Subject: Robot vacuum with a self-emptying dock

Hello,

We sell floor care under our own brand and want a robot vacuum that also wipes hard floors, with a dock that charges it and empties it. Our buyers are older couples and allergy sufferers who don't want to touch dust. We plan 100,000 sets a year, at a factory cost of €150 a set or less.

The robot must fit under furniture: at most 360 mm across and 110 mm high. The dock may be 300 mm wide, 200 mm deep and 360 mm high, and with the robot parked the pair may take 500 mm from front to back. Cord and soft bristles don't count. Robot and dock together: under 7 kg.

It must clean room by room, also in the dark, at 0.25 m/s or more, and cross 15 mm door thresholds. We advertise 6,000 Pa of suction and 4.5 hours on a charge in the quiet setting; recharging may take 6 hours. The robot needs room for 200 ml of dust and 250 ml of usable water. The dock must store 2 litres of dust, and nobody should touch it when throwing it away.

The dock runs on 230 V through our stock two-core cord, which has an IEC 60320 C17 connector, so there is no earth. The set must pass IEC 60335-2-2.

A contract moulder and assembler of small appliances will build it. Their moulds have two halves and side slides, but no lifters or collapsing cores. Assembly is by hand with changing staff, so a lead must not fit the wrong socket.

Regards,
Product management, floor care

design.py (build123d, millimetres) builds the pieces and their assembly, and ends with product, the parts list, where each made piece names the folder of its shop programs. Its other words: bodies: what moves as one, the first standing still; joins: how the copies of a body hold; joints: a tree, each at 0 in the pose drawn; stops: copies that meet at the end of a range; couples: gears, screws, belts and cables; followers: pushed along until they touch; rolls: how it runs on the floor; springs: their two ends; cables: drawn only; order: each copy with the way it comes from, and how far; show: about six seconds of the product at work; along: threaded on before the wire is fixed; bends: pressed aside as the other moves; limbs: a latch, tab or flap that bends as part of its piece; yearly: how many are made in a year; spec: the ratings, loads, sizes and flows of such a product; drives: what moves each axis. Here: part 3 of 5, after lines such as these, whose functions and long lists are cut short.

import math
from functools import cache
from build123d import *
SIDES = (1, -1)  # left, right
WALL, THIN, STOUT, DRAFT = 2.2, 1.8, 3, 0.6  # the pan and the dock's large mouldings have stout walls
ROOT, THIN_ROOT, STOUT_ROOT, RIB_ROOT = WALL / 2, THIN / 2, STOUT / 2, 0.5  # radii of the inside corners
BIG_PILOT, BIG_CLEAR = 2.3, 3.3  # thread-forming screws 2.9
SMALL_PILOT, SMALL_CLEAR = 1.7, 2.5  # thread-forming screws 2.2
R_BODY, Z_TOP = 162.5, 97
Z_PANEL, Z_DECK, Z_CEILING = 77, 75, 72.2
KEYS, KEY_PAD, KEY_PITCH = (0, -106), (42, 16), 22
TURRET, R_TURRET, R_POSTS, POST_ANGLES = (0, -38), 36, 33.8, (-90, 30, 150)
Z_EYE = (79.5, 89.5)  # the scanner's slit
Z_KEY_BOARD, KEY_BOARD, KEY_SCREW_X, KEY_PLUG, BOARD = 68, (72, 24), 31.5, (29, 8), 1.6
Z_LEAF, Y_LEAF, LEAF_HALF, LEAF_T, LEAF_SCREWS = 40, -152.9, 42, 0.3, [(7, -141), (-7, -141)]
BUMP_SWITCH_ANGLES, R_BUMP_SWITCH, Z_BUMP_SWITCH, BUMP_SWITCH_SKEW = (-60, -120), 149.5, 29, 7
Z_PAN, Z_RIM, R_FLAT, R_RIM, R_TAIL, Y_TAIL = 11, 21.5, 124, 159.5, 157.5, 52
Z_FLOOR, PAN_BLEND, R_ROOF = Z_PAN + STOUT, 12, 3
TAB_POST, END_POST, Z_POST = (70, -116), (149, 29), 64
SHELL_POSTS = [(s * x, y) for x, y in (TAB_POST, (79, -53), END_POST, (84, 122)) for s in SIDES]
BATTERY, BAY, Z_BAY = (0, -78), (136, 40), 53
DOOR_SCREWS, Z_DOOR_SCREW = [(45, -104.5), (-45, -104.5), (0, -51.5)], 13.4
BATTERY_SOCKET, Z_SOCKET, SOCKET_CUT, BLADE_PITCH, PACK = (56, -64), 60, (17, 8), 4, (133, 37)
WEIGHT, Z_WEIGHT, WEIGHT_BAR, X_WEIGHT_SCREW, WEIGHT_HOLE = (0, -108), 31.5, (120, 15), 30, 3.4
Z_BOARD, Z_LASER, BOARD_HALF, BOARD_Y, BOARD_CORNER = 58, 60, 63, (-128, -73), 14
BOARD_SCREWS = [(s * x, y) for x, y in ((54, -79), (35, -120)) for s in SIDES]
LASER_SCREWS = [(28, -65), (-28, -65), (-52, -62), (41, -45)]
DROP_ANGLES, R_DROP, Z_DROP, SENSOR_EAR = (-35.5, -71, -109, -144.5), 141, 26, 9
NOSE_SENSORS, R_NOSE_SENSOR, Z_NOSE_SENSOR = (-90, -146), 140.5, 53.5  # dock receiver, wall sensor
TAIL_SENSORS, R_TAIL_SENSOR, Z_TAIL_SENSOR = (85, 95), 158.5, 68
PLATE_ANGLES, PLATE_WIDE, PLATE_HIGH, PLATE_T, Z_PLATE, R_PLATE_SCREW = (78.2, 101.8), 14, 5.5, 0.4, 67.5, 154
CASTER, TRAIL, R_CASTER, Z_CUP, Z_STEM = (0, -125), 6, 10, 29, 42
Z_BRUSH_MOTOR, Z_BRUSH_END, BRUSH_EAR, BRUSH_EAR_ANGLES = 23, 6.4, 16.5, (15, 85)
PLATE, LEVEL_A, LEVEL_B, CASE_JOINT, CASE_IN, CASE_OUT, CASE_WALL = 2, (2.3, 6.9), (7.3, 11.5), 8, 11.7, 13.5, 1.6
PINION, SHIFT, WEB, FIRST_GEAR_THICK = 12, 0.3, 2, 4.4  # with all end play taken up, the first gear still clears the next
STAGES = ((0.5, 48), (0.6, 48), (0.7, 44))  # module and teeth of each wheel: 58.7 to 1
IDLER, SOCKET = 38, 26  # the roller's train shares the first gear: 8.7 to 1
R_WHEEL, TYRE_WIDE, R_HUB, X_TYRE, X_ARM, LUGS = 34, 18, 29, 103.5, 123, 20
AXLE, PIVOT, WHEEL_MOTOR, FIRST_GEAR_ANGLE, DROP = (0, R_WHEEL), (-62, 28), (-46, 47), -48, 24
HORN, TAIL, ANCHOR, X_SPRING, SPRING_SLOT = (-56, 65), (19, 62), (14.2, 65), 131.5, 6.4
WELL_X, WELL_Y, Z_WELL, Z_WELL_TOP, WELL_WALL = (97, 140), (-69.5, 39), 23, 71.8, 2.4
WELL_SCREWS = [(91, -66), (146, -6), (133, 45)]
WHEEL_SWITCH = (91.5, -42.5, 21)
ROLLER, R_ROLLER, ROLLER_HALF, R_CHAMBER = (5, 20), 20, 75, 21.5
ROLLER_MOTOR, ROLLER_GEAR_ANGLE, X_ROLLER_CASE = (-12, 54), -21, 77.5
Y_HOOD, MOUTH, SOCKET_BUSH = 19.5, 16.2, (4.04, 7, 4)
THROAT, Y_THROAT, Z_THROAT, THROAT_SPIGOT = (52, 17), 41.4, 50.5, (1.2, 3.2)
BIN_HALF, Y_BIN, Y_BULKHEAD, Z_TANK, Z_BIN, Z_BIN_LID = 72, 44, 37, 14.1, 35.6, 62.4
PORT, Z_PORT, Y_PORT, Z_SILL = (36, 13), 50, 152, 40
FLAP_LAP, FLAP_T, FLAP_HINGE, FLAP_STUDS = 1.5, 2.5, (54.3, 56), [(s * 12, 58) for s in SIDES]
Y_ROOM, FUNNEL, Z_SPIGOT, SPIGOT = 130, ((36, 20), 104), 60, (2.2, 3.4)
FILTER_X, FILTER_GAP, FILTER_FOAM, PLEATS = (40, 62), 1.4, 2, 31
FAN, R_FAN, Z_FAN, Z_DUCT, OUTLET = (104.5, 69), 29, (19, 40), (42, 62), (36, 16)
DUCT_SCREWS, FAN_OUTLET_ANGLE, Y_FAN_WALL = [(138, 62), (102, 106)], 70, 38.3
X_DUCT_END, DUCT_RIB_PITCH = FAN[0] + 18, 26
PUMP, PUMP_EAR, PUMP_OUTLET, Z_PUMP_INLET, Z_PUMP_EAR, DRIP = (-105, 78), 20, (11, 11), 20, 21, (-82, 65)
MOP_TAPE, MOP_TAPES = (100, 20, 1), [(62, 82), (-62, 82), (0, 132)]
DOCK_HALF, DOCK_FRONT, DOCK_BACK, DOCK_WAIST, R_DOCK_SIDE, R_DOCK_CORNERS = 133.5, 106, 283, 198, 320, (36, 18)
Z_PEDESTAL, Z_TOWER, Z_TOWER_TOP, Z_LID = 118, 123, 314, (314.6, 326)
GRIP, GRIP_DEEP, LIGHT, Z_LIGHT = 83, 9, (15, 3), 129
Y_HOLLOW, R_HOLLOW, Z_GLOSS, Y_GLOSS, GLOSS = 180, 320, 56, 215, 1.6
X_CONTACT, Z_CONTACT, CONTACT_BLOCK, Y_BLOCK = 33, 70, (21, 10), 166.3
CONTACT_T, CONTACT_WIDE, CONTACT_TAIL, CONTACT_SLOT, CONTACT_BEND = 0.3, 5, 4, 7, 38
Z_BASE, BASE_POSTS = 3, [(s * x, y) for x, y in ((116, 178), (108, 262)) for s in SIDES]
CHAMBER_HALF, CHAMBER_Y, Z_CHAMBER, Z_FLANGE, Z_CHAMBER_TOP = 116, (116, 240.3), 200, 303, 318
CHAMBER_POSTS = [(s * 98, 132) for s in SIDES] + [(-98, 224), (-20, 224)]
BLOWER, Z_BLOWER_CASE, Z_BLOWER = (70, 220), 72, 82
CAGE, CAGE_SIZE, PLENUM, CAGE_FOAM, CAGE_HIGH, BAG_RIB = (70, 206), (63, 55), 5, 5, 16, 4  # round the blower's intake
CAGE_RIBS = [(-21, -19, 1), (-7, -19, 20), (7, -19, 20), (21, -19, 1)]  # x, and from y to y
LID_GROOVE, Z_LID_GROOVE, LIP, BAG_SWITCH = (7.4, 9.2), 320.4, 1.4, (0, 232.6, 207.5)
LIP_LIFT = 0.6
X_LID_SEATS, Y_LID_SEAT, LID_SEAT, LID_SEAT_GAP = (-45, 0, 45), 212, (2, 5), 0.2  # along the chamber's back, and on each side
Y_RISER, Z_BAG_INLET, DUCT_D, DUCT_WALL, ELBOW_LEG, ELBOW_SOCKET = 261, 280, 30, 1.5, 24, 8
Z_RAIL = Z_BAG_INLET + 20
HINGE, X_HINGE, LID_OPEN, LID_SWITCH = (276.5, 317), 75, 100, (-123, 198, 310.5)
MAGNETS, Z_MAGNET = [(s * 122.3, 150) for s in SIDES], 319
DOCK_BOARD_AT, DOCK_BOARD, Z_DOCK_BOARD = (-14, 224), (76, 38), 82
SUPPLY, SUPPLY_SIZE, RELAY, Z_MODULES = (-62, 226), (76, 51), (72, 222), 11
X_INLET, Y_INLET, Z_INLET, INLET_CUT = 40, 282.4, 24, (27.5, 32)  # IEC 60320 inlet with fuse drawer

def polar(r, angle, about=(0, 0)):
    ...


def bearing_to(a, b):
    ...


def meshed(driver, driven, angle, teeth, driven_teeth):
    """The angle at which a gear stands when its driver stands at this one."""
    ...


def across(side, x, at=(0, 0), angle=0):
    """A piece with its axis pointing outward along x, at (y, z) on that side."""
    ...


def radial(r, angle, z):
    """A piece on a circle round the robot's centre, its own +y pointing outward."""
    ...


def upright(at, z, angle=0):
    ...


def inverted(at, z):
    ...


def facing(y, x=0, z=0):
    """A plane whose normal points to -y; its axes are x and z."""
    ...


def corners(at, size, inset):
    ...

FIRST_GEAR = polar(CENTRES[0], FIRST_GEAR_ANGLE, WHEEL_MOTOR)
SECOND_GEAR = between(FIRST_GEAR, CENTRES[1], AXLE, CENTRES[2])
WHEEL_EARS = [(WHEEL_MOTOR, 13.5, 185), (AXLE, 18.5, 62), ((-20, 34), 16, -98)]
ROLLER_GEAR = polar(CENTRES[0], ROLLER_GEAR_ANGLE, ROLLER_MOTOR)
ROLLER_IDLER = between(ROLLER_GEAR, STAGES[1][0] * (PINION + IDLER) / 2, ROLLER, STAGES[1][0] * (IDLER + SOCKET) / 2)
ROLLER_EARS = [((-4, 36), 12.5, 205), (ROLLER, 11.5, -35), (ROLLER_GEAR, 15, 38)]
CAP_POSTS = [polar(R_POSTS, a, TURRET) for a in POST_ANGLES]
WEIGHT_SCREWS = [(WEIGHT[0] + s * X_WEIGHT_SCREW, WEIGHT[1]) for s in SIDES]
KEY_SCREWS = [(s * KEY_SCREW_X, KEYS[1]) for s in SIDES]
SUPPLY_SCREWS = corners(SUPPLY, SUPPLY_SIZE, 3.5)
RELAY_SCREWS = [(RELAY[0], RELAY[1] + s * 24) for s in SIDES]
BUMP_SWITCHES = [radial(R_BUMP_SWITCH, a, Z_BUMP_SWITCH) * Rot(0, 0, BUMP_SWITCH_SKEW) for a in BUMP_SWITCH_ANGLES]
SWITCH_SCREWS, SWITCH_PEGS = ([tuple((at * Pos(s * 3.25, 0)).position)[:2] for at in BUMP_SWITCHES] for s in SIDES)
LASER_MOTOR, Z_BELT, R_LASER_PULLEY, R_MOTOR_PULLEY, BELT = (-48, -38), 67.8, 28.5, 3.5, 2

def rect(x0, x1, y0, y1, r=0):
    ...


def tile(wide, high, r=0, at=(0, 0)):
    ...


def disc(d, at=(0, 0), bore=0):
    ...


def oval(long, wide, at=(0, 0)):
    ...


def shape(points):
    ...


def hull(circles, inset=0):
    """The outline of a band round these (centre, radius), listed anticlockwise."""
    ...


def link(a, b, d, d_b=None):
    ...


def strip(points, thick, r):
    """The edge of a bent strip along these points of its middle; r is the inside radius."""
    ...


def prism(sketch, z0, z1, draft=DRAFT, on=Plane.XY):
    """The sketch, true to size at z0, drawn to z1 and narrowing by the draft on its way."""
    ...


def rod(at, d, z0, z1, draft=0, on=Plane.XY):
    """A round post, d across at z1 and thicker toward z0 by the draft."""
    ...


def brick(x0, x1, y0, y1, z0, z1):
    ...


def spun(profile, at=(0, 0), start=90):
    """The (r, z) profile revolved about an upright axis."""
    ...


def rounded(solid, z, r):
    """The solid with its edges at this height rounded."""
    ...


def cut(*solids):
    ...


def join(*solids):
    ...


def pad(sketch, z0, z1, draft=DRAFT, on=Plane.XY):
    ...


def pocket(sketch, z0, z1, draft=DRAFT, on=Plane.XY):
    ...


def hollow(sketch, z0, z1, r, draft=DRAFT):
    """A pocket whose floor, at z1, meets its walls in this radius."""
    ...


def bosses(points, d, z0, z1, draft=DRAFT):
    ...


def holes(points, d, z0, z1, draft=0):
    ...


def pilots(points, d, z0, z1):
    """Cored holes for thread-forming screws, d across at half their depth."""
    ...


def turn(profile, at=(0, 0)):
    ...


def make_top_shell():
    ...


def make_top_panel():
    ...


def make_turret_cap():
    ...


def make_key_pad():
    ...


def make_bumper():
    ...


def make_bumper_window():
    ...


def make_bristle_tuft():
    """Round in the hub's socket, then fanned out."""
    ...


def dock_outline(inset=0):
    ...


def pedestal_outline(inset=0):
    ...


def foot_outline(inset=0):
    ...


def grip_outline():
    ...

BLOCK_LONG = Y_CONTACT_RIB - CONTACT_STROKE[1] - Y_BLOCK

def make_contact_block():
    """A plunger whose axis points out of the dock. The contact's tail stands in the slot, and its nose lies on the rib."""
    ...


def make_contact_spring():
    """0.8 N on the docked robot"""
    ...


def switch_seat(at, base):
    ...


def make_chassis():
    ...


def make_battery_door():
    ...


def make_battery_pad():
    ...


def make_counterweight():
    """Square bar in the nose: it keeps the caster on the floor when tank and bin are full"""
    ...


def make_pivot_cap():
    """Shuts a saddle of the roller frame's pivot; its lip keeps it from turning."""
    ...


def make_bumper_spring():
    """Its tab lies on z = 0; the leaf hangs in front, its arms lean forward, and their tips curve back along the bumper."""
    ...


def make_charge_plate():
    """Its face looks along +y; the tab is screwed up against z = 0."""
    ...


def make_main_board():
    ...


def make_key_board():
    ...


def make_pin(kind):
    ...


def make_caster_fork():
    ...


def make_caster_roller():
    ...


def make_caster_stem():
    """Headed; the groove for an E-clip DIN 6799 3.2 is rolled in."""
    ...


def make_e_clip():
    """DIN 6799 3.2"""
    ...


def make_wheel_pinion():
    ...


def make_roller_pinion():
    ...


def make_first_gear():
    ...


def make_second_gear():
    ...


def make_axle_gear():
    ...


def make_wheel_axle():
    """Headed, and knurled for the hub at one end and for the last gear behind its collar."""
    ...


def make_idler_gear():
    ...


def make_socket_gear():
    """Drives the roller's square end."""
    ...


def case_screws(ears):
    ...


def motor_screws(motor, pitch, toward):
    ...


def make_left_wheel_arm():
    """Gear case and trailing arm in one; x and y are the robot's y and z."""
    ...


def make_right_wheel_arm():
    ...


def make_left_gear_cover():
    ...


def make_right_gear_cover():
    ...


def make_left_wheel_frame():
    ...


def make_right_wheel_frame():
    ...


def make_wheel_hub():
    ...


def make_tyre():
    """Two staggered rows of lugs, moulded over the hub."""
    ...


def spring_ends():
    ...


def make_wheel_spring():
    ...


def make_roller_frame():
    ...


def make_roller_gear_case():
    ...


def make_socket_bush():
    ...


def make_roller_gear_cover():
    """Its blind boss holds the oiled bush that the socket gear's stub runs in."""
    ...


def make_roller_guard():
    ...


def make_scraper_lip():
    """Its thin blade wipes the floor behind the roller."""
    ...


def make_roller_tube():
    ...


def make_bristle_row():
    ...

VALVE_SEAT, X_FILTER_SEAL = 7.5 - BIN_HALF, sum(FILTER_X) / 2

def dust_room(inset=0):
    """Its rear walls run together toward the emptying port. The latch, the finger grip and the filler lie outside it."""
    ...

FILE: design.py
def make_bin_seal():
    """A band, stretched round the lid's spigot. Its lip wipes the dust room's wall, and the inlet's flap hangs from it: 100 Pa blow that open."""
    y = Y_BIN + THIN + 0.25
    with BuildPart() as p:
        pad(dust_room(1.2) - dust_room(SPIGOT[0] + 0.1), Z_SPIGOT, Z_BIN_LID, 0)
        pad(dust_room(-0.2) - dust_room(1.5), Z_SPIGOT, Z_SPIGOT + 0.6, 0)
        pad(rect(-THROAT[0] / 2 - 2, THROAT[0] / 2 + 2, y - 0.15, y + 0.8), Z_SPIGOT + 0.3, Z_THROAT - THROAT[1] / 2 - 2)
    return p.part


def make_emptying_flap():
    """A stiff panel on a thin hinge, buttoned into the bin's wall. The fan's 6 kPa bow it 0.3 mm; the dock swings it open with 1.5 kPa."""
    half, (low, high), wall = PORT[0] / 2 + FLAP_LAP, FLAP_HINGE, facing(Y_PORT)
    stud = [(0, -0.5), (1.3, -0.5), (1.3, THIN + 0.1), (1.7, THIN + 0.1), (1.7, THIN + 0.5), (0.8, THIN + 2), (0, THIN + 2)]
    with BuildPart() as p:
        pad(rect(-half, half, Z_SILL - FLAP_LAP, Z_BIN_LID - THIN - 0.3, 1.8), 0, -FLAP_T, 0, wall)
        pocket(rect(-30, 30, low, high), -FLAP_T, -1, 0, wall)
        join(*(spun(stud, at).moved(Location(wall)) for at in FLAP_STUDS))
    return p.part


def filter_section(grow=0):
    """As (y, z): the frame stands this far from the dust room's walls and floor, and from the lid's rib."""
    gap = FILTER_GAP - grow
    return rect(Y_BIN + THIN + gap + 0.1, Y_ROOM - gap - 0.1, Z_BIN + THIN + gap, Z_SPIGOT - gap, 0.7 * grow)


def make_bin_filter():
    """220 cm2 of pleated paper in a frame."""
    (x0, x1), y0 = FILTER_X, Y_BIN + THIN + FILTER_GAP + 1
    pitch = (Y_ROOM - FILTER_GAP - 1 - y0) / PLEATS
    with BuildPart() as p:
        pad(filter_section(), x0, x1, 0, Plane.YZ)
        pleats = [shape([(x0 - 0.1, y - 1.1), (x1 - 2, y), (x0 - 0.1, y + 1.1)]) for y in (y0 + pitch * (k + 0.5) for k in range(PLEATS))]
        cut(*(prism(pleat, Z_BIN + THIN + FILTER_GAP + 1, Z_SPIGOT - FILTER_GAP - 1, 0) for pleat in pleats))
    return p.part


def make_filter_seal():
    with BuildPart() as p:
        pad(filter_section(FILTER_FOAM) - filter_section(), X_FILTER_SEAL - 3, X_FILTER_SEAL + 3, 0, Plane.YZ)
    return p.part


def duct_bore():
    low, top = Z_DUCT
    bore = prism(rect(FAN[1] - OUTLET[0] / 2, FAN[1] + OUTLET[0] / 2, low + THIN, top - THIN, 2), BIN_HALF + 2, FAN[0] + 16)
    return rounded(bore, FAN[0] + 16, THIN_ROOT).moved(Location(Plane.YZ))


def make_fan_duct():
    (low, top), mouth, half = Z_DUCT, BIN_HALF + 3, OUTLET[0] / 2 + 2.1
    with BuildPart() as p:
        pad(rect(mouth - 10, X_DUCT_END, FAN[1] - half, FAN[1] + half, 3), low, top)
        pad(rect(mouth - 1, mouth + 1.7, FAN[1] - half - 2, FAN[1] + half + 2), low, top + 2)
        for at in DUCT_SCREWS:
            pad(link(polar(18, bearing_to(FAN, at), FAN), at, 9, 6.5), low, low + THIN, 0)
        cut(brick(0, mouth, 0, 200, 0, 100), duct_bore())
        holes([FAN], 24, low - 1, low + 3)
        holes(DUCT_SCREWS, SMALL_CLEAR, low - 1, low + 3)
    return p.part


def make_duct_gasket():
    with BuildPart() as p:
        pad(tile(OUTLET[0] + 8, 22, 2) - tile(OUTLET[0], 14, 2), 0, 4.3, 0)
    return p.part


def make_fan_gasket():
    with BuildPart() as p:
        pad(disc(35, bore=25), 0, 3, 0)
    return p.part


def make_fan_mount():
    with BuildPart() as p:
        pad(disc(30.8, bore=17.4), 0, Z_FAN[0] - Z_FLOOR, 0)
    return p.part


def make_pump_seal():
    with BuildPart() as p:
        turn([(1.9, 0), (3.6, 0), (3.6, 7), (4.4, 8), (4.4, 9.2), (3.3, 9.2), (1.2, 7.4), (1.2, 6.2), (1.9, 6.2)])
    return p.part


# ---------------------------------------------------------------- inside the dock

def make_dock_base():
    top, under = Z_BASE + STOUT, Z_TOWER - STOUT
    with BuildPart() as p:
        pad(pedestal_outline(STOUT + 0.3) + foot_outline(STOUT + 0.3), Z_BASE, top, 0)
        for y in (205, 252):
            pad(rect(-20 if y > 210 else 0, 124, y - 0.7, y + 0.7), top - 1, top + 4)
        bosses(BASE_POSTS, 13.6, top - 1, under)
        holes(BASE_POSTS, 10, Z_BASE, under - 2, DRAFT)
        holes(BASE_POSTS, BIG_CLEAR, under - 3, under + 1)
        bosses(SUPPLY_SCREWS + RELAY_SCREWS, 5, top - 1, Z_MODULES)
        pilots(SUPPLY_SCREWS + RELAY_SCREWS, SMALL_PILOT, Z_MODULES, top - 1)
        for y in (Y_RISER - 5, Y_RISER - 18):  # cradle under the elbow
            pad(tile(12, 2, at=(0, y)), top - 1, Z_PORT - DUCT_D / 2 - THIN)
    return p.part


def chamber_outline(inset=0):
    return rect(inset - CHAMBER_HALF, CHAMBER_HALF - inset, CHAMBER_Y[0] + inset, CHAMBER_Y[1] - inset, 24 - inset)


def cage_outline(grow=0):
    return tile(CAGE_SIZE[0] + 2 * grow, CAGE_SIZE[1] + 2 * grow, 10 + grow, CAGE)


def lid_seats():
    """Ribs outside the rim, on which the suction sets the lid down. In front its skirt lands on the shell"""
    thick, out = LID_SEAT
    return [*(rect(x - thick / 2, x + thick / 2, CHAMBER_Y[1] - 1.5, CHAMBER_Y[1] + out) for x in X_LID_SEATS),
            *(rect(s * (CHAMBER_HALF - 1.5), s * (CHAMBER_HALF + out), Y_LID_SEAT - thick / 2, Y_LID_SEAT + thick / 2) for s in SIDES)]

def make_bag_chamber():
    floor, deck = Z_CHAMBER + STOUT, Z_FLANGE + STOUT
    x, y, z = LID_SWITCH
    with BuildPart() as p:
        pad(dock_outline(STOUT + 0.5), Z_FLANGE, deck, 0)
        pad(chamber_outline(), Z_FLANGE, Z_CHAMBER)
        pad(chamber_outline(), Z_FLANGE, Z_CHAMBER_TOP)
        fillet([edge for face in p.faces().filter_by(Plane.XY) for wire in face.inner_wires() for edge in wire.edges()], STOUT_ROOT)  # over and under the flange
        pad(rect(-GRIP / 2 - 3, GRIP / 2 + 3, DOCK_FRONT + STOUT + 0.6, DOCK_FRONT + 7.8), deck - 1, Z_TOWER_TOP)  # the back and cheeks of the finger recess
        pocket(grip_outline(), -6, 0, 0, facing(DOCK_FRONT))
        hollow(chamber_outline(STOUT - 0.4), Z_CHAMBER_TOP + 1, floor, STOUT_ROOT)
        for side in SIDES:
            pad(rect(side * X_HINGE - 3.7, side * X_HINGE + 3.7, HINGE[0] - 3, HINGE[0] + 3), deck - 1, HINGE[1])
            join(rod(HINGE, 5.8, side * X_HINGE - 3.55, side * X_HINGE + 3.55, on=Plane.YZ))
            cut(rod(HINGE, 2.94, side * X_HINGE - 5, side * X_HINGE + 5, on=Plane.YZ))
            gusset = shape([(CHAMBER_Y[1] - 2, deck), (HINGE[0] + 2, deck), (HINGE[0] + 2, Z_FLANGE - 3), (CHAMBER_Y[1] - 2, Z_FLANGE - 26)])
            join(prism(gusset, -90, 90, 0, Plane.YZ) & prism(rect(side * X_HINGE - 1.2, side * X_HINGE + 1.2, CHAMBER_Y[1] - 1.5, HINGE[0] + 2), Z_FLANGE + 1, Z_FLANGE - 27))
            rail = shape([(side * u, CHAMBER_Y[1] + v) for u, v in ((32.4, -1.2), (35.8, -1.2), (35.8, -10.5), (28, -10.5), (28, -7.1), (32.4, -7.1))])
            pad(rail, floor - 1, Z_RAIL)  # it runs on past the inlet, and holds the bag's card against the seal
        for seat in lid_seats():
            pad(seat, deck - 1, Z_CHAMBER_TOP)
            pad(seat - chamber_outline(-0.4), deck - 1, Z_LID[1] - STOUT - LID_SEAT_GAP)
        switch_seat(LID_SWITCH, deck)
        bosses(MAGNETS, 7.6, deck - 1, Z_MAGNET - 0.05)  # for the screws that the lid's magnets hold on to
        pilots(MAGNETS, 2.3, Z_MAGNET, Z_MAGNET - 13)
        cut(*(spun([(0, Z_MAGNET - 3.02), (3.1, Z_MAGNET + 0.08), (0, Z_MAGNET + 0.08)], at) for at in MAGNETS))
        pocket(tile(2.6, 12.8, at=(x, y)), z - 1.5, Z_FLANGE - 1)
        bosses(CHAMBER_POSTS, 6.5, floor - 1, Z_CHAMBER - 8)
        pilots(CHAMBER_POSTS, BIG_PILOT, Z_CHAMBER - 8, Z_CHAMBER + 0.6)
        # ribs keep the bag off floor and walls, so that air leaves it all round
        back = CHAMBER_Y[1]
        ribs = [rect(-92, 28 if y > 168 else 92, y - 0.8, y + 0.8) for y in range(142, 223, 16)]
        join(*(prism(rib, floor - 1, floor + BAG_RIB) for rib in ribs))
        deep = STOUT + BAG_RIB + 0.6
        ribs = [*(tile(2.4, deep - 2, at=(x, CHAMBER_Y[0] + 1 + deep / 2)) for x in range(-80, 81, 32)), *(tile(2.4, deep - 2, at=(x, back - 1 - deep / 2)) for x in (-80, -56)),
                *(tile(deep - 2, 2.4, at=(s * (CHAMBER_HALF - 1 - deep / 2), y)) for s in SIDES for y in (146, 178, 210))]
        join(*(prism(rib, floor - 1, Z_BAG_INLET - 10) for rib in ribs))
        # the filter lies on a ledge over the blower's intake; a cage stands up through it and carries the bag
        pad(cage_outline(1.5), floor - 1, floor + PLENUM + CAGE_FOAM)
        pocket(cage_outline(-0.3), floor + PLENUM + CAGE_FOAM, floor + PLENUM)
        pocket(cage_outline(-1.3), floor + PLENUM + 1, floor)
        holes([BLOWER], 29, Z_CHAMBER - 1, floor + 0.5)
        for x, y0, y1 in CAGE_RIBS:
            x, y0, y1 = CAGE[0] + x, CAGE[1] + y0, CAGE[1] + y1
            pad(rect(x - 0.9, x + 0.9, y0, y1), Z_CHAMBER, floor + CAGE_HIGH)
            pad(rect(x - 0.8, x + 0.8, y0 - 3, min(y1 + 8, CAGE[1] + 27)), Z_CHAMBER + 0.2, floor + PLENUM)
        pad(rect(BLOWER[0] - 0.8, BLOWER[0] + 0.8, BLOWER[1] - 17, CAGE[1] + 27), Z_CHAMBER + 0.2, floor + PLENUM)  # keeps a finger from the blower while the filter is out
        x, y, z = BAG_SWITCH
        pad(tile(16, 9, 1, (x, y)), floor - 1, z + 2)
        pocket(tile(12.76, 5.76, at=(x, y)), z + 3, z - 1.5, 0)
        pocket(tile(11.8, 2.6, at=(x, y)), z, Z_CHAMBER - 1)
        pocket(disc(DUCT_D + 2 * THIN + 0.5, (0, Z_BAG_INLET)), -2, 5, 0, facing(CHAMBER_Y[1]))
    return p.part


def make_lid_gasket():
    """Its foot is pressed into the lid's groove. The chamber's rim bends the lip up with 2 N all round, and the suction draws it tight."""
    (outer, inner), top, root, tip = LID_GROOVE, Z_LID[1] - STOUT, Z_LID_GROOVE - LIP - 0.2, Z_CHAMBER_TOP - LIP_LIFT
    section = [(outer - 0.05, top), (inner + 0.05, top), (inner + 0.05, root), (outer - 0.05, root), (0.8, tip), (0.8, tip + LIP), (outer - 0.05, root + LIP)]
    with BuildPart() as p:
        with BuildSketch(Plane.YZ):
            add(shape([(CHAMBER_Y[0] + inset, z) for inset, z in section]))
        sweep(path=chamber_outline().wire())
    return p.part


def make_chamber_filter():
    with BuildPart() as p:
        pad(cage_outline() - [rect(CAGE[0] + x - 1.3, CAGE[0] + x + 1.3, CAGE[1] + y0 - 0.3, CAGE[1] + y1 + 0.3, 0.6) for x, y0, y1 in CAGE_RIBS], 0, CAGE_FOAM, 0)
    return p.part


def make_bag_seal():
    with BuildPart() as p:
        pad(disc(46, bore=DUCT_D - 1), 0, 4, 0)
    return p.part


def bag_room(front, inset):
    """The bag as it lies on the ribs, and over the cage."""
    floor = Z_CHAMBER + STOUT
    room = prism(rect(8 + inset - CHAMBER_HALF, CHAMBER_HALF - 8 - inset, CHAMBER_Y[0] + 8 + inset, front - inset, 20 - inset), floor + BAG_RIB + inset, Z_CHAMBER_TOP - 1 - inset, 0)
    return room.fillet(10 - inset, room.faces().filter_by(Axis.Z).edges()) - brick(CAGE[0] - 36 - inset, 200, CAGE[1] - 32 - inset, 300, floor, floor + CAGE_HIGH + inset)


def make_dust_bag():
    """Fleece, welded to a card with a hole for the inlet. The card leans on the chamber's rails and presses the bag switch, and the lid keeps it down."""
    floor, top, front = Z_CHAMBER + STOUT, Z_CHAMBER_TOP + 0.5, CHAMBER_Y[1] - 7.05
    lean = (top - floor) * math.tan(math.radians(DRAFT))
    with BuildPart() as p:
        join(bag_room(front - 6, 0))
        cut(bag_room(front - 6, 0.8))
        pad(shape([(front, floor), (front + 0.5, floor), (front + 2, floor + 4), (front + 2 - lean, top), (front - lean, top)]), -32, 32, 0, Plane.YZ)
        cut(brick(-10, 10, front - 5, front + 5, floor - 1, BAG_SWITCH[2] + 6.36))
        join(rod((0, Z_BAG_INLET), 40, 0, 6.5, on=facing(front)))
        cut(rod((0, Z_BAG_INLET), DUCT_D, -3, 9, on=facing(front)))
    return p.part


def elbow_leg(d, start, end, way):
    """A length of one leg, not yet cut at the mitre; the legs run along +z and -y."""
    plane = Plane((0, 0, 0), x_dir=(1, 0, 0), z_dir=way)
    return rod((0, 0), d, start, end, on=plane)


def elbow_bores():
    mitre, bores = Plane((0, 0, 0), x_dir=(1, 0, 0), z_dir=(0, 1, 1)), []
    for way, keep in (((0, 0, 1), Keep.TOP), ((0, -1, 0), Keep.BOTTOM)):
        bore = rod((0, 0), DUCT_D - 2 * DUCT_WALL - 0.4, ELBOW_LEG - 1, -16, DRAFT, Plane((0, 0, 0), x_dir=(1, 0, 0), z_dir=way))
        mouth = rod((0, 0), DUCT_D + 0.1, ELBOW_LEG + 0.2, ELBOW_LEG - 1.4, 25, Plane((0, 0, 0), x_dir=(1, 0, 0), z_dir=way))
        bores.append(bore.split(mitre, keep).fuse(elbow_leg(DUCT_D + 0.1, ELBOW_LEG - ELBOW_SOCKET, ELBOW_LEG, way), mouth, elbow_leg(DUCT_D + 2, ELBOW_LEG, ELBOW_LEG + 20, way)))
    return bores


def make_duct_elbow():
    mitre = Plane((0, 0, 0), x_dir=(1, 0, 0), z_dir=(0, 1, 1))
    with BuildPart() as p:
        join(elbow_leg(DUCT_D + 2 * THIN, -20, ELBOW_LEG, (0, 0, 1)).split(mitre, Keep.TOP), elbow_leg(DUCT_D + 2 * THIN, -20, ELBOW_LEG, (0, -1, 0)).split(mitre, Keep.BOTTOM))
        chamfer([e for e in p.edges() if e.geom_type == GeomType.CIRCLE and max(e.arc_center.Z, -e.arc_center.Y) > ELBOW_LEG - 1], 0.5)
        cut(*elbow_bores())
    return p.part


def duct_tube(long):
    with BuildPart() as p:
        pad(disc(DUCT_D, bore=DUCT_D - 2 * DUCT_WALL), 0, long, 0)
    return p.part


RISER_LONG = Z_BAG_INLET - Z_PORT - 2 * (ELBOW_LEG - ELBOW_SOCKET)
Y_SEAL = Y_HOLLOW - 9
PORT_TUBE_LONG = Y_RISER - (ELBOW_LEG - ELBOW_SOCKET) - Y_SEAL


def make_riser_tube():
    return duct_tube(RISER_LONG)


def make_port_tube():
    return duct_tube(PORT_TUBE_LONG)


PORT_NOSE, NOSE_DROP, NOSE_LONG, CUP, CUP_SKIN, CUP_SQUEEZE = (44, 23), 2.7, 5, (53.4, 31), 0.5, 0.6


def round_the_robot(r):
    """In the port's own axes, whose z points out of the dock."""
    return rod((0, Y_SEAL), 2 * r, -30, 30, on=facing(0))


def nose_outline(grow=0):
    return tile(PORT_NOSE[0] + 2 * grow, PORT_NOSE[1] + 2 * grow, 4 + grow, (0, -NOSE_DROP))


def make_port_flange():
    """Its socket is bonded over the port tube; its nose carries the seal, and has room for the robot's flap to swing out."""
    with BuildPart() as p:
        pad(nose_outline(1.2), 0, 1.6, 0)
        pad(nose_outline(), 1.6, NOSE_LONG)
        turn([(0, -7), (DUCT_D / 2 + 1.7, -7), (DUCT_D / 2 + 1.8, 1.6), (0, 1.6)])
        holes([(0, 0)], DUCT_D + 0.06, -7, 0, DRAFT)
        pocket(disc(DUCT_D - 2 * DUCT_WALL) & nose_outline(-1.7), -1, 2, 0)
        pocket(nose_outline(-1.5), NOSE_LONG, 1.6)
    return p.part


def make_port_seal():
    """A suction cup, stretched over the flange's nose. Its rim rides on a thin diaphragm, which the robot pushes back with about 1 N; the suction then draws it on."""
    cup = lambda grow: tile(CUP[0] + 2 * grow, CUP[1] + 2 * grow, 8.5 + grow, (0, -NOSE_DROP))
    with BuildPart() as p:
        pad(nose_outline(1.2) - nose_outline(-0.15), 1.6, NOSE_LONG + CUP_SKIN, 0)
        pad(cup(0.4) - nose_outline(0.5), NOSE_LONG, NOSE_LONG + CUP_SKIN, 0)
        pad(cup(1.8) - cup(0), NOSE_LONG, 16, 0)
        cut(round_the_robot(R_BODY - 0.3 - CUP_SQUEEZE))
    return p.part


def blower_case_body(inset):
    (low, step, top), t = (Z_BLOWER_CASE, Z_TOWER + STOUT, Z_CHAMBER - 0.6), inset
    return spun([(0, low + t), (38.4 - t, low + t), (39.2 - t, step + t), (52.2 - t, step + t), (53.2 - t, top + t), (0, top + t)])


def make_blower_case():
    floor = Z_BLOWER_CASE + STOUT
    with BuildPart() as p:
        join(blower_case_body(0))
        pad(tile(5, 2.5, at=(-40, 0)), Z_TOWER + STOUT + 1, Z_PEDESTAL)  # key
        cut(blower_case_body(STOUT))
        pad(disc(36, bore=32), floor - 1, floor + 11)
        for angle in range(0, 360, 30):  # exhaust
            pocket(link(polar(23.5, angle), polar(30, angle), 7, 9), Z_BLOWER_CASE - 1, floor + 1, 0)
        holes([(0, 0)], 9, Z_BLOWER_CASE - 1, floor + 1)  # for the leads
    return p.part


def make_blower_cup():
    with BuildPart() as p:
        turn([(7, 0), (16.2, 0), (16.2, 15), (11.9, 15), (11.9, Z_BLOWER - Z_BLOWER_CASE - STOUT), (7, Z_BLOWER - Z_BLOWER_CASE - STOUT)])
    return p.part


def make_blower_seal():
    with BuildPart() as p:
        pad(disc(44, bore=30), 0, 7, 0)
    return p.part


def make_blower_ring():
    with BuildPart() as p:
        turn([(47.9, 0), (49.2, 0), (49.3, 4), (50.2, 5.2), (50.2, 6.8), (49.3, 8), (49.2, 12), (47.9, 12)])
    return p.part


def make_exhaust_filter():
    with BuildPart() as p:
        pad(disc(72, bore=35), 0, 10, 0)
    return p.part


def contact_line():
    """The tail stands in the block along z; the strip arches out across its face."""
    nose = polar(9, 180 - CONTACT_BEND, (0, 1.2))
    return [(0, -10), (0, 1.2), nose, polar(8.4, 180 + CONTACT_BEND, nose)]


def contact_edge():
    """One edge of the tail, as (across, z): a barb behind the block's wall and a shoulder on its face."""
    half = CONTACT_TAIL / 2
    return [(half, -10), (half, -3.6), (half + 0.35, -2.15), (half, -1.8), (half, 0), (CONTACT_WIDE / 2, 0.5)]


def make_dock_contact():
    with BuildPart() as p:
        pad(strip(contact_line(), CONTACT_T, 2 * CONTACT_T), -CONTACT_WIDE / 2, CONTACT_WIDE / 2, 0, facing(0))
        for side in SIDES:
            pocket(shape([(side * y, z) for y, z in (*contact_edge(), (3, 0.5), (3, -10))]), -0.5, 0.5, 0, Plane.YZ)
    return p.part


def make_dock_board():
    with BuildPart() as p:
        pad(tile(*DOCK_BOARD), 0, BOARD, 0)
        holes(corners((0, 0), DOCK_BOARD, 4), 2.7, -1, 3)
    return p.part


# ---------------------------------------------------------------- bought parts

def pan_screw(d, long, head, high, point):
    with BuildPart() as p:
        turn([(0, -long), (d / 2 - point[0], -long), (d / 2, point[1] - long), (d / 2, 0), (head / 2, 0), (head / 2, 0.55 * high), (head / 3, high), (0, high)])
        pocket(tile(0.55 * head, 0.12 * head) + tile(0.12 * head, 0.55 * head), high + 1, 0.4 * high, 0)
    return p.part


def make_big_screw(long=9.5):
    return pan_screw(2.9, long, 5.5, 2.4, (1.15, 2.3))


def make_small_screw(long=6.5):
    return pan_screw(2.2, long, 4.2, 1.8, (0.9, 1.8))


def make_keeper_screw():
    with BuildPart() as p:
        turn([(0, -12), (0.1, -12), (1.5, -8.4), (1.5, -1.5), (3, 0), (0, 0)])
        pocket(tile(3, 0.7) + tile(0.7, 3), 1, -1.2, 0)
    return p.part


def make_magnet():
    with BuildPart() as p:
        bosses([(0, 0)], 6, 0, 4, 0)
        chamfer(p.edges().filter_by(GeomType.CIRCLE), 0.15)
    return p.part


def bush(bore, d, long):
    with BuildPart() as p:
        pad(disc(d, bore=bore), 0, long, 0)
    return p.part


def motor_can(d, long, boss, shaft, pitch, thread, encoder=False):
    """Its face lies on z = 0 and the shaft points to +z."""
    with BuildPart() as p:
        turn([(0, boss[1]), (boss[0] / 2, boss[1]), (boss[0] / 2, 0), (d / 2 - 0.8, 0), (d / 2, -0.8), (d / 2, 2.5 - long), (d / 2 - 0.5, 2.5 - long), (d / 2 - 0.5, -long), (0, -long)])
        if encoder:
            pad(disc(d - 2), -long, -long - 1.6, 0)
            join(brick(-4.5, 4.5, 7, 10, -long - 1, -long - 5))  # Hall sensors and socket
        else:
            join(*(brick(s * d / 3 - 0.2, s * d / 3 + 0.2, -1.2, 1.2, 1 - long, -long - 2.5) for s in SIDES))  # terminals
        holes([(0, 0)], shaft + 0.06, 3, -long - 2)
        holes([(s * pitch / 2, 0) for s in SIDES], thread, 0, -3.5)
        holes([(0, 0)], d - 6, -4.5, 3.5 - long)
    return p.part


def armature(d, long, shaft, out):
    bosses([(0, 0)], shaft, -long, out, 0)
    bosses([(0, 0)], d - 7, -4.7, 3.7 - long, 0)


def make_wheel_motor():
    return motor_can(24.4, 30.8, (6.4, 1.8), 2, 17, 3, encoder=True)


def make_wheel_motor_rotor():
    with BuildPart() as p:
        armature(24.4, 30.8, 2, 9)
        bosses([(0, 0)], 2, -30, -34, 0)
        bosses([(0, 0)], 12, -33, -35.5, 0)  # the encoder's magnet
    return p.part


def make_roller_motor():
    return motor_can(27.7, 37.8, (10, 2), 2.3, 16, 2.5)


def make_roller_motor_rotor():
    with BuildPart() as p:
        armature(27.7, 37.8, 2.3, 9)
    return p.part


def make_brush_motor():
    with BuildPart() as p:
        turn([(0, 0), (12.5, 0), (12.5, 17), (12.2, 17), (12.2, 34), (3, 34), (3, 35.5), (0, 35.5)])
        for angle in BRUSH_EAR_ANGLES:
            pad(link(polar(9, angle), polar(BRUSH_EAR, angle), 6), 0, 1.6, 0)
        holes([polar(BRUSH_EAR, a) for a in BRUSH_EAR_ANGLES], SMALL_CLEAR, -1, 2)
        holes([(0, 0)], 5.06, -1, 12)
        holes([(0, 0)], 12.4, 5, 9)
    return p.part


def make_brush_shaft():
    end = Z_BRUSH_END - Z_BRUSH_MOTOR
    with BuildPart() as p:
        bosses([(0, 0)], 5, end + 8.7, 11.8, 0)
        bosses([(0, 0)], 12, 5.1, 8.9, 0)
        pad(disc(4.95) & tile(3.95, 6), end, end + 8.8, 0)
        holes([(0, 0)], 2.5, end, end + 7)
    return p.part


def make_laser_base():
    at = lambda point: (point[0] - TURRET[0], point[1] - TURRET[1])
    motor, screws = at(LASER_MOTOR), [at(s) for s in LASER_SCREWS]
    with BuildPart() as p:
        pad(link((0, 0), motor, 64, 28), Z_LASER + 2.5, Z_LASER + 4, 0)
        pad(disc(60), Z_LASER, Z_LASER + 3, 0)
        for screw in screws:
            root = polar(13.5, bearing_to(motor, screw), motor) if screw[0] < -45 else polar(26, bearing_to((0, 0), screw))
            pad(link(root, screw, 7), Z_LASER, Z_LASER + 1.6, 0)
            bosses([root], 7, Z_LASER + 1, Z_LASER + 3, 0)
        turn([(4, Z_LASER + 3), (11.5, Z_LASER + 3), (11.5, 66), (10, 66), (10, 75), (4, 75)])
        holes([motor], 24.5, Z_LASER - 1, Z_LASER + 2.5)
        holes([motor], 6.1, Z_LASER, Z_LASER + 5)
        holes(screws, SMALL_CLEAR, Z_LASER - 1, Z_LASER + 2)
    return p.part


def grooved(r, z):
    """The (r, z) points of a pulley's groove for the round belt."""
    return [(r + 0.6, z - 1.6), (r - BELT / 2, z - 0.9), (r - BELT / 2, z + 0.9), (r + 0.6, z + 1.6)]


def make_laser_head():
    eye = sum(Z_EYE) / 2
    with BuildPart() as p:
        turn([(16, 65), (R_LASER_PULLEY + 0.6, 65), *grooved(R_LASER_PULLEY, Z_BELT), (R_LASER_PULLEY + 0.6, 70.5), (28, 71), (28, 77), (29.5, 78), (29.5, 92), (28, 93.5), (0, 93.5),
              (0, 76), (14.5, 76), (14.5, 73), (16, 73)])
        for x, d in ((-11, 8), (10, 5)):  # lens and laser
            cut(rod((x, eye), d, 22, 32, on=facing(0)))
    return p.part


def make_laser_motor():
    return motor_can(24.4, 12.3, (6, 1.2), 2, 17, 2)


def make_laser_pulley():
    z = Z_BELT - Z_LASER - 2.5
    with BuildPart() as p:
        armature(24.4, 12.3, 2, z)
        turn([(0, z - 2.5), (R_MOTOR_PULLEY + 0.6, z - 2.5), *grooved(R_MOTOR_PULLEY, z), (R_MOTOR_PULLEY + 0.6, z + 2.5), (0, z + 2.5)])
    return p.part


def make_laser_belt():
    path = hull([(TURRET, R_LASER_PULLEY), (LASER_MOTOR, R_MOTOR_PULLEY)]).wire()
    with BuildPart() as p:
        with BuildSketch(Plane(path @ 0, z_dir=path % 0)):
            Circle(BELT / 2 - 0.03)
        sweep(path=path)
    return p.part


def blower_wheel(r, z0, z1, eye):
    """A shrouded impeller with backward blades."""
    bosses([(0, 0)], 2 * r, z0, z0 + 1, 0)
    pad(disc(2 * r, bore=eye), z1 - 1, z1, 0)
    with PolarLocations(0, 9):
        pad(link(polar(eye / 2 + 1, 0), polar(r - 1, 45), 1), z0 + 0.5, z1 - 0.5, 0)


def make_suction_fan():
    high = Z_FAN[1] - Z_FAN[0]
    with BuildPart() as p:
        turn([(0, -4), (9, -4), (9, 0), (R_FAN, 0), (R_FAN, high), (12, high), (12, high - 1.5), (R_FAN - 1.5, high - 1.5), (R_FAN - 1.5, 1.5), (12, 1.5), (12, 10), (0, 10)])
        cut(brick(20, 40, -11, 11, 3, high - 3))  # outlet
        holes([(0, 0)], 3.06, 0, 12)
        holes([(0, 0)], 16.4, 2, 9)
    return p.part


def make_fan_impeller():
    with BuildPart() as p:
        blower_wheel(23, 10.4, 19, 22)
        bosses([(0, 0)], 3, 0.2, 11, 0)
        bosses([(0, 0)], 16, 2.1, 8.9, 0)
    return p.part


def make_dock_blower():
    top = Z_CHAMBER - 5 - Z_BLOWER
    with BuildPart() as p:
        turn([(0, 0), (12, 0), (12, 9), (30, 12), (32, 14), (32, top - 36), (47, top - 32), (48, top - 30), (48, top - 6), (42, top), (14, top), (14, top - 1), (41.5, top - 1), (47, top - 6.5),
              (47, top - 24), (0, top - 24)])
        with PolarLocations(0, 4):
            add(brick(20, 40, -7, 7, 15, 28), mode=Mode.SUBTRACT)  # the air leaves past the brushes
        holes([(0, 0)], 8.06, 2, top)
        holes([(0, 0)], 41, 14, top - 38)
        holes([polar(27, 45 + 90 * k) for k in range(4)], 8, 20, top - 20)
    return p.part


def make_blower_rotor():
    top = Z_CHAMBER - 5 - Z_BLOWER
    with BuildPart() as p:
        blower_wheel(43, top - 20, top - 8, 30)
        bosses([(0, 0)], 8, 2.2, top - 15, 0)
        bosses([(0, 0)], 22, 14.2, 32, 0)  # commutator
        bosses([(0, 0)], 40, 32, top - 38.2, 0)
    return p.part


def make_water_pump():
    with BuildPart() as p:
        pad(tile(28, 28, 5), 15, 31, 0)
        bosses([(0, 0)], 24.4, 31, 62, 0)
        pad(oval(2 * PUMP_EAR + 7, 7).rotate(Axis.Z, 90), Z_PUMP_EAR, Z_PUMP_EAR + 1.6, 0)
        holes([(0, s * PUMP_EAR) for s in SIDES], SMALL_CLEAR, 20, 24)
        join(rod((0, Z_PUMP_INLET), 4, 10, 30, on=Plane.YZ), rod(PUMP_OUTLET, 3, 30, 36))
    return p.part


def make_tank_valve():
    """Its flange lies on z = 0. The slit in its dome stays shut under the tank's own head, 1.3 kPa at most, and opens when the pump draws."""
    with BuildPart() as p:
        turn([(1.9, -1), (3.8, -1), (3.8, 0), (3.2, 0), (3.2, 2.5), (2.4, 3.6), (1.2, 3), (0, 2.8), (0, 2.3), (1.9, 2.6)])
    return p.part


def make_battery():
    """Eight 18650 cells and their protection board in a sleeve. Three sprung slots lie in a block above the cells."""
    (long, wide), (x, y) = PACK, (BATTERY_SOCKET[0], BATTERY_SOCKET[1] - BATTERY[1])
    top = wide + 0.5 + Z_SOCKET - Z_BAY
    with BuildPart() as p:
        pad(tile(wide, wide, 9, (0, wide / 2)), -long / 2, long / 2, 0, Plane.YZ)
        pad(tile(16, 8, at=(x, y)), 28, top, 0)
        for k in (-1, 0, 1):
            pocket(tile(0.8, 6, at=(x + k * BLADE_PITCH, y)), top + 1, wide, 0)
    return p.part


def make_battery_socket():
    """It snaps into the roof of its well from below, whose underside is z = 0; the pack is pushed on to its blades."""
    wide, deep = SOCKET_CUT
    with BuildPart() as p:
        pad(tile(wide + 3, deep + 1, 1), 0, -1.2, 0)
        pad(tile(wide - 0.2, deep - 0.2, 1), 0, 6.5, 0)
        for side in SIDES:
            pad(shape([(side * (wide / 2 + u), z) for u, z in ((-0.5, 2.05), (0.5, 2.05), (-0.5, 5))]), -2, 2, 0, facing(0))
        for k in (-1, 0, 1):
            pad(shape([(-2.2, 0), (2.2, 0), (2.2, -6.5), (1.2, -8), (-1.2, -8), (-2.2, -6.5)]), k * BLADE_PITCH - 0.4, k * BLADE_PITCH + 0.4, 0, Plane.YZ)
    return p.part


def sensor_ear():
    pad(link((0, 0), (0, -SENSOR_EAR), 5.4), 0, 1.5, 0)
    holes([(0, -SENSOR_EAR)], SMALL_CLEAR, -1, 2)


def make_drop_sensor():
    with BuildPart() as p:
        pad(tile(16, 8, 1), 0, 1.5, 0)
        pad(tile(14, 6, 1), 0, -8, 0)
        holes([(-3.5, 0), (3.5, 0)], 4, -8, -6)
        sensor_ear()
    return p.part


def make_hall_sensor():
    with BuildPart() as p:
        pad(tile(10, 5, 0.5), 1.5, -5, 0)
        sensor_ear()
    return p.part


def make_mop_tape():
    with BuildPart() as p:
        pad(tile(*MOP_TAPE[:2], 2), 0, MOP_TAPE[2] / 2, 0)
    return p.part


def make_infrared_eye():
    with BuildPart() as p:
        pad(rect(-5, 5, -3, 3, 0.5), 0, 5, 0)
        join(rod((0, 2.5), 3.6, -3.6, 0, on=facing(0)))
        sensor_ear()
    return p.part


SWITCH_HINGE, SWITCH_LIFT, SWITCH_TRAVEL = (-5.4, 5.3), 12.5, 10.5
SWITCH_PINS = (-5.08, 0, 5.08)  # common, normally open, normally closed. Every switch is wired to the first two, and closes when it is pressed


def make_switch_case():
    """12.8 x 6.5 x 5.8; the origin lies between its holes, the lever at +y."""
    with BuildPart() as p:
        join(brick(-6.4, 6.4, -1.5, 5, 0, 5.8), *(brick(x - 0.6, x + 0.6, -5, -1, 2.65, 3.15) for x in SWITCH_PINS))
        join(*(brick(-6.4, -4.4, 4, 6.2, z, z + 1.2) for z in (0, 4.6)))
        holes([(-3.25, 0), (3.25, 0)], 2, -1, 7)
        cut(rod(SWITCH_HINGE, 0.56, 0.3, 5.5))
    return p.part


def make_switch_lever():
    with BuildPart() as p:
        pad(link(SWITCH_HINGE, polar(10.8, SWITCH_LIFT, SWITCH_HINGE), 0.3), 1.3, 4.5, 0)
        bosses([SWITCH_HINGE], 0.5, 0.4, 5.4, 0)
    return p.part


def make_power_supply():
    """Shut in its own case; the mains leads leave its side at the back, the 20 V leads its top in front."""
    with BuildPart() as p:
        pad(tile(*SUPPLY_SIZE, 2), 0, 1.6, 0)
        pad(tile(SUPPLY_SIZE[0] - 14, SUPPLY_SIZE[1], 2), 0, 24, 0)
        holes(corners((0, 0), SUPPLY_SIZE, 3.5), 3, -1, 3)
    return p.part


def make_relay_module():
    """Potted in its case; the coil's leads leave it in front, the mains leads behind."""
    with BuildPart() as p:
        pad(tile(26, 56, 2), 0, 1.6, 0)
        pad(tile(26, 41, 2), 0, 18, 0)
        holes([(0, -24), (0, 24)], 3, -1, 3)
    return p.part


def make_mains_inlet():
    """IEC 60320 C18 over a fuse drawer; it snaps into the wall, whose outside is z = 0."""
    wide, high = INLET_CUT
    with BuildPart() as p:
        pad(tile(31, 36, 2), 0, 3, 0)
        pad(tile(wide - 0.2, high - 0.2, 2.2), 0, -24, 0)
        pocket(shape([(-12.3, -3.3), (12.3, -3.3), (12.3, 8.3), (7.3, 13.3), (-7.3, 13.3), (-12.3, 8.3)]), 3, -13.5, 0)
        pocket(tile(24, 8, at=(0, -10.2)) - tile(23, 7, at=(0, -10.2)), 3, 1.5, 0)
        for side in SIDES:
            pad(tile(2, 4, at=(side * 7, 3)), -14, 1.5, 0)
            pad(tile(0.8, 6.3, at=(side * 7, 3)), -23, -32, 0)
            pad(shape([(side * (wide / 2 + u), z - STOUT) for u, z in ((-0.5, -0.35), (0.6, -0.35), (-0.5, -7))]), -4, 4, 0, facing(0))
    return p.part


def make_lamp():
    with BuildPart() as p:
        turn([(0, 0), (1.9, 0), (1.9, 1), (1.5, 1), (1.5, 3.7), (1.25, 4.5), (0.75, 4.97), (0, 5.16)])
        join(*(brick(x - 0.25, x + 0.25, -0.25, 0.25, -4, 0.5) for x in (-1.27, 1.27)))
    return p.part


def make_rubber_foot():
    with BuildPart() as p:
        bosses([(0, 0)], 10, 0, -3, 0)
    return p.part


# ---------------------------------------------------------------- where things stand

HANDS = ((1, "left"), (-1, "right"))
FIRST_TURN = meshed(WHEEL_MOTOR, FIRST_GEAR, 0, PINION, STAGES[0][1])
SECOND_TURN = meshed(FIRST_GEAR, SECOND_GEAR, FIRST_TURN, PINION, STAGES[1][1])
AXLE_TURN = meshed(SECOND_GEAR, AXLE, SECOND_TURN, PINION, STAGES[2][1])
ROLLER_GEAR_TURN = meshed(ROLLER_MOTOR, ROLLER_GEAR, 0, PINION, STAGES[0][1])
IDLER_TURN = meshed(ROLLER_GEAR, ROLLER_IDLER, ROLLER_GEAR_TURN, PINION, IDLER)
ROLLER_TURN = meshed(ROLLER_IDLER, ROLLER, IDLER_TURN, IDLER, SOCKET)
CASTER_AXLE = (CASTER[1] + TRAIL, R_CASTER)
LID_SWITCH_PRESSED = 7.7


def switch_upright(x, y, z):
    return across(1, x - 2.9, (y, z))


SWITCHES = [*BUMP_SWITCHES, *(switch_upright(s * WHEEL_SWITCH[0], *WHEEL_SWITCH[1:]) for s in SIDES), switch_upright(*LID_SWITCH),
            Location(facing(BAG_SWITCH[1] + 2.9, BAG_SWITCH[0], BAG_SWITCH[2]))]
SWITCH_NAMES = ["left bump switch", "right bump switch", "left wheel switch", "right wheel switch", "lid switch"]  # the sixth stays pressed for as long as the bag is in
PRESSED = [0, 0, 0, 0, LID_SWITCH_PRESSED, LID_SWITCH_PRESSED]
BLOCKS = [Location(facing(Y_BLOCK + BLOCK_LONG, s * X_CONTACT, Z_CONTACT)) * Rot(0, 0, 90 + 90 * s) for s in SIDES]
Y_CHAMBER_WALL = CHAMBER_Y[1] - STOUT + 0.4 - (Z_CHAMBER_TOP + 1 - Z_BAG_INLET) * math.tan(math.radians(DRAFT))
Y_LIGHT = DOCK_FRONT + STOUT + (Z_TOWER_TOP - Z_LIGHT) * math.tan(math.radians(DRAFT))


def lever_place(k):
    return SWITCHES[k] * Pos(*SWITCH_HINGE) * Rot(0, 0, -PRESSED[k]) * Pos(-SWITCH_HINGE[0], -SWITCH_HINGE[1])


def backward(x, y, z, lean=0):
    """A piece with its axis pointing to +y, or leaning up from there."""
    return Location(Plane((x, y, z), x_dir=(-1, 0, 0), z_dir=(0, *polar(1, lean))))


if __name__ == "__main__":
    big_screw, long_screw, small_screw = make_big_screw(), make_big_screw(13), make_small_screw()
    m3_screw, m25_screw, brush_screw = pan_screw(3, 5, 5.6, 2.4, (0.35, 0.35)), pan_screw(2.5, 5, 5, 2.1, (0.3, 0.3)), pan_screw(2.5, 6, 5, 2.1, (0.3, 0.3))
    gear_pin, pivot_pin, float_pin, hinge_pin, axle_bush = make_pin("gear"), make_pin("pivot"), make_pin("float"), make_pin("hinge"), bush(5, 8, 8)
    wheel_motor, wheel_rotor, wheel_pinion, first_gear, second_gear = make_wheel_motor(), make_wheel_motor_rotor(), make_wheel_pinion(), make_first_gear(), make_second_gear()
    axle_gear, hub, tyre, spring, cap, row, tuft = make_axle_gear(), make_wheel_hub(), make_tyre(), make_wheel_spring(), make_pivot_cap(), make_bristle_row(), make_bristle_tuft()
    drop_sensor, eye, switch, lever, plate = make_drop_sensor(), make_infrared_eye(), make_switch_case(), make_switch_lever(), make_charge_plate()
    axle, block, contact, elbow, foot = make_wheel_axle(), make_contact_block(), make_dock_contact(), make_duct_elbow(), make_rubber_foot()
    cap_screw, switch_screw, keeper, magnet = make_small_screw(9.5), pan_screw(1.8, 10, 3.4, 1.5, (0.7, 1.4)), make_keeper_screw(), make_magnet()
    contact_stem, contact_spring, hall, tape = make_pin("contact"), make_contact_spring(), make_hall_sensor(), make_mop_tape()
    weight_screw = make_big_screw(22)
    here = Location()
    assembly = Compound(children=[
        here * make_chassis(),  # Chassis-1
        here * make_top_shell(),  # Top shell-1
        here * make_top_panel(),  # Top panel-1
        *[inverted(at, Z_POST - 2) * big_screw for at in SHELL_POSTS],  # Shell screw
        upright(TURRET, 0) * make_turret_cap(),  # Turret cap-1
        *[inverted(at, Z_CEILING) * cap_screw for at in CAP_POSTS],  # Cap screw
        upright(KEYS, 0) * make_key_pad(),  # Key pad-1
        upright(KEYS, Z_KEY_BOARD - BOARD) * make_key_board(),  # Key board-1
        *[inverted(at, Z_KEY_BOARD - BOARD) * small_screw for at in KEY_SCREWS],  # Key board screw
        *[radial(R_PLATE_SCREW, a, Z_PLATE) * plate for a in PLATE_ANGLES],  # Charge plate
        *[inverted(polar(R_PLATE_SCREW, a), Z_PLATE - PLATE_T) * small_screw for a in PLATE_ANGLES],  # Plate screw
        radial(R_NOSE_SENSOR, NOSE_SENSORS[0], Z_NOSE_SENSOR - 1.5) * eye,  # Dock receiver-1
        *[radial(R_TAIL_SENSOR, a, Z_TAIL_SENSOR - 1.5) * eye for a in TAIL_SENSORS],  # Dock receiver
        radial(R_NOSE_SENSOR, NOSE_SENSORS[1], Z_NOSE_SENSOR - 1.5) * eye,  # Wall sensor-1
        *[inverted(polar(R_NOSE_SENSOR - SENSOR_EAR, a), Z_NOSE_SENSOR - 1.5) * small_screw for a in NOSE_SENSORS],  # Eye screw
        *[inverted(polar(R_TAIL_SENSOR - SENSOR_EAR, a), Z_TAIL_SENSOR - 1.5) * small_screw for a in TAIL_SENSORS],  # Eye screw
        here * make_bumper(),  # Bumper-1
        here * make_bumper_window(),  # Bumper window-1
        upright((0, 0), Z_LEAF) * make_bumper_spring(),  # Bumper spring-1

        *[upright(at, Z_LEAF + LEAF_T) * small_screw for at in LEAF_SCREWS],  # Spring screw
        *[at * switch for at in SWITCHES],  # Microswitch
        *[lever_place(k) * lever for k in range(len(SWITCHES))],  # Switch lever
        *[upright(at, Z_BUMP_SWITCH + 5.8) * switch_screw for at in SWITCH_SCREWS],  # Switch screw
        *[radial(R_DROP, a, Z_DROP) * drop_sensor for a in DROP_ANGLES],  # Drop sensor
        *[upright(polar(R_DROP - SENSOR_EAR, a), Z_DROP + 1.5) * small_screw for a in DROP_ANGLES],  # Sensor screw
        upright((0, 0), Z_BOARD) * make_main_board(),  # Main board-1
        *[upright(at, Z_BOARD + BOARD) * small_screw for at in BOARD_SCREWS],  # Board screw
        upright(BATTERY, Z_PAN + 3) * make_battery(),  # Battery-1
        upright(BATTERY_SOCKET, Z_SOCKET) * make_battery_socket(),  # Battery socket-1
        upright(BATTERY, Z_BAY - 3) * make_battery_pad(),  # Battery pad-1
        here * make_battery_door(),  # Battery door-1
        *[inverted(at, Z_DOOR_SCREW) * big_screw for at in DOOR_SCREWS],  # Door screw
        upright(WEIGHT, Z_WEIGHT) * make_counterweight(),  # Counterweight-1
        *[upright(at, Z_WEIGHT + WEIGHT_BAR[1]) * weight_screw for at in WEIGHT_SCREWS],  # Counterweight screw

        upright(CASTER, 0) * make_caster_fork(),  # Caster fork-1
        upright(CASTER, Z_CUP - 5.8) * make_caster_stem(),  # Caster stem-1
        upright(CASTER, Z_STEM + 0.17) * make_e_clip(),  # Stem clip-1
        across(1, 0, CASTER_AXLE) * make_caster_roller(),  # Caster roller-1
        across(1, -10, CASTER_AXLE) * make_pin("caster"),  # Caster pin-1

        across(1, X_ARM) * make_left_wheel_arm(),  # Left wheel arm-1
        across(-1, X_ARM) * make_right_wheel_arm(),  # Right wheel arm-1
        across(1, X_ARM) * make_left_gear_cover(),  # Left gear cover-1
        across(-1, X_ARM) * make_right_gear_cover(),  # Right gear cover-1
        here * make_left_wheel_frame(),  # Left wheel frame-1
        here * make_right_wheel_frame(),  # Right wheel frame-1
        *[across(s, X_ARM, WHEEL_MOTOR, FIRST_GEAR_ANGLE + s * 90) * wheel_motor for s in SIDES],  # Wheel motor
        *[across(s, X_ARM, WHEEL_MOTOR) * wheel_rotor for s in SIDES],  # Wheel motor rotor
        *[across(s, X_ARM + PLATE, at) * m3_screw for s in SIDES for at in motor_screws(WHEEL_MOTOR, 17, FIRST_GEAR_ANGLE)],  # Wheel motor screw
        *[across(s, X_ARM + LEVEL_A[0], WHEEL_MOTOR) * wheel_pinion for s in SIDES],  # Wheel pinion
        *[across(s, X_ARM + LEVEL_A[0], FIRST_GEAR, FIRST_TURN) * first_gear for s in SIDES],  # First gear
        *[across(-s, -X_ARM - LEVEL_B[1], SECOND_GEAR, SECOND_TURN) * second_gear for s in SIDES],  # Second gear
        *[across(s, X_ARM, AXLE, AXLE_TURN) * axle_gear for s in SIDES],  # Axle gear
        *[across(s, X_ARM - 0.5, at) * gear_pin for s in SIDES for at in (FIRST_GEAR, SECOND_GEAR)],  # Gear pin
        *[across(s, X_ARM - 8, AXLE) * axle_bush for s in SIDES],  # Axle bush
        *[across(s, X_ARM + CASE_JOINT + THIN, at) * small_screw for s in SIDES for at in case_screws(WHEEL_EARS)],  # Cover screw
        *[across(s, X_TYRE, AXLE, AXLE_TURN) * hub for s in SIDES],  # Wheel hub
        *[across(s, X_TYRE, AXLE, AXLE_TURN) * tyre for s in SIDES],  # Tyre
        *[across(s, X_ARM, AXLE) * axle for s in SIDES],  # Wheel axle
        *[across(s, WELL_X[0] - 0.03, PIVOT) * pivot_pin for s in SIDES],  # Pivot pin
        *[backward(s * X_SPRING, *spring_ends()[0]) * spring for s in SIDES],  # Wheel spring
        *[upright((s * x, y), Z_WELL + 2) * big_screw for s in SIDES for x, y in WELL_SCREWS],  # Module screw

        here * make_roller_frame(),  # Roller frame-1
        here * make_roller_guard(),  # Roller guard-1
        upright((0, ROLLER[0] + MOUTH + 0.2), 0) * make_scraper_lip(),  # Scraper lip-1
        across(1, X_ROLLER_CASE) * make_roller_gear_case(),  # Roller gear case-1
        across(1, X_ROLLER_CASE, ROLLER) * make_socket_bush(),  # Socket bush-1
        across(1, X_ROLLER_CASE) * make_roller_gear_cover(),  # Roller gear cover-1
        across(1, X_ROLLER_CASE + CASE_IN, ROLLER) * bush(*SOCKET_BUSH),  # Cover bush-1
        *[across(1, X_ROLLER_CASE + CASE_JOINT + THIN, at) * small_screw for at in case_screws(ROLLER_EARS)],  # Cover screw
        across(1, X_ROLLER_CASE, ROLLER_MOTOR, ROLLER_GEAR_ANGLE + 90) * make_roller_motor(),  # Roller motor-1
        across(1, X_ROLLER_CASE, ROLLER_MOTOR) * make_roller_motor_rotor(),  # Roller motor rotor-1
        *[across(1, X_ROLLER_CASE + PLATE, at) * m25_screw for at in motor_screws(ROLLER_MOTOR, 16, ROLLER_GEAR_ANGLE)],  # Roller motor screw
        across(1, X_ROLLER_CASE + LEVEL_A[0], ROLLER_MOTOR) * make_roller_pinion(),  # Roller pinion-1
        across(1, X_ROLLER_CASE + LEVEL_A[0], ROLLER_GEAR, ROLLER_GEAR_TURN) * first_gear,  # First gear-3
        across(1, X_ROLLER_CASE, ROLLER_IDLER, IDLER_TURN) * make_idler_gear(),  # Idler gear-1
        across(1, X_ROLLER_CASE, ROLLER, ROLLER_TURN) * make_socket_gear(),  # Socket gear-1
        *[across(1, X_ROLLER_CASE - 0.5, at) * gear_pin for at in (ROLLER_GEAR, ROLLER_IDLER)],  # Gear pin
        across(1, 0, ROLLER) * make_roller_tube(),  # Roller tube-1
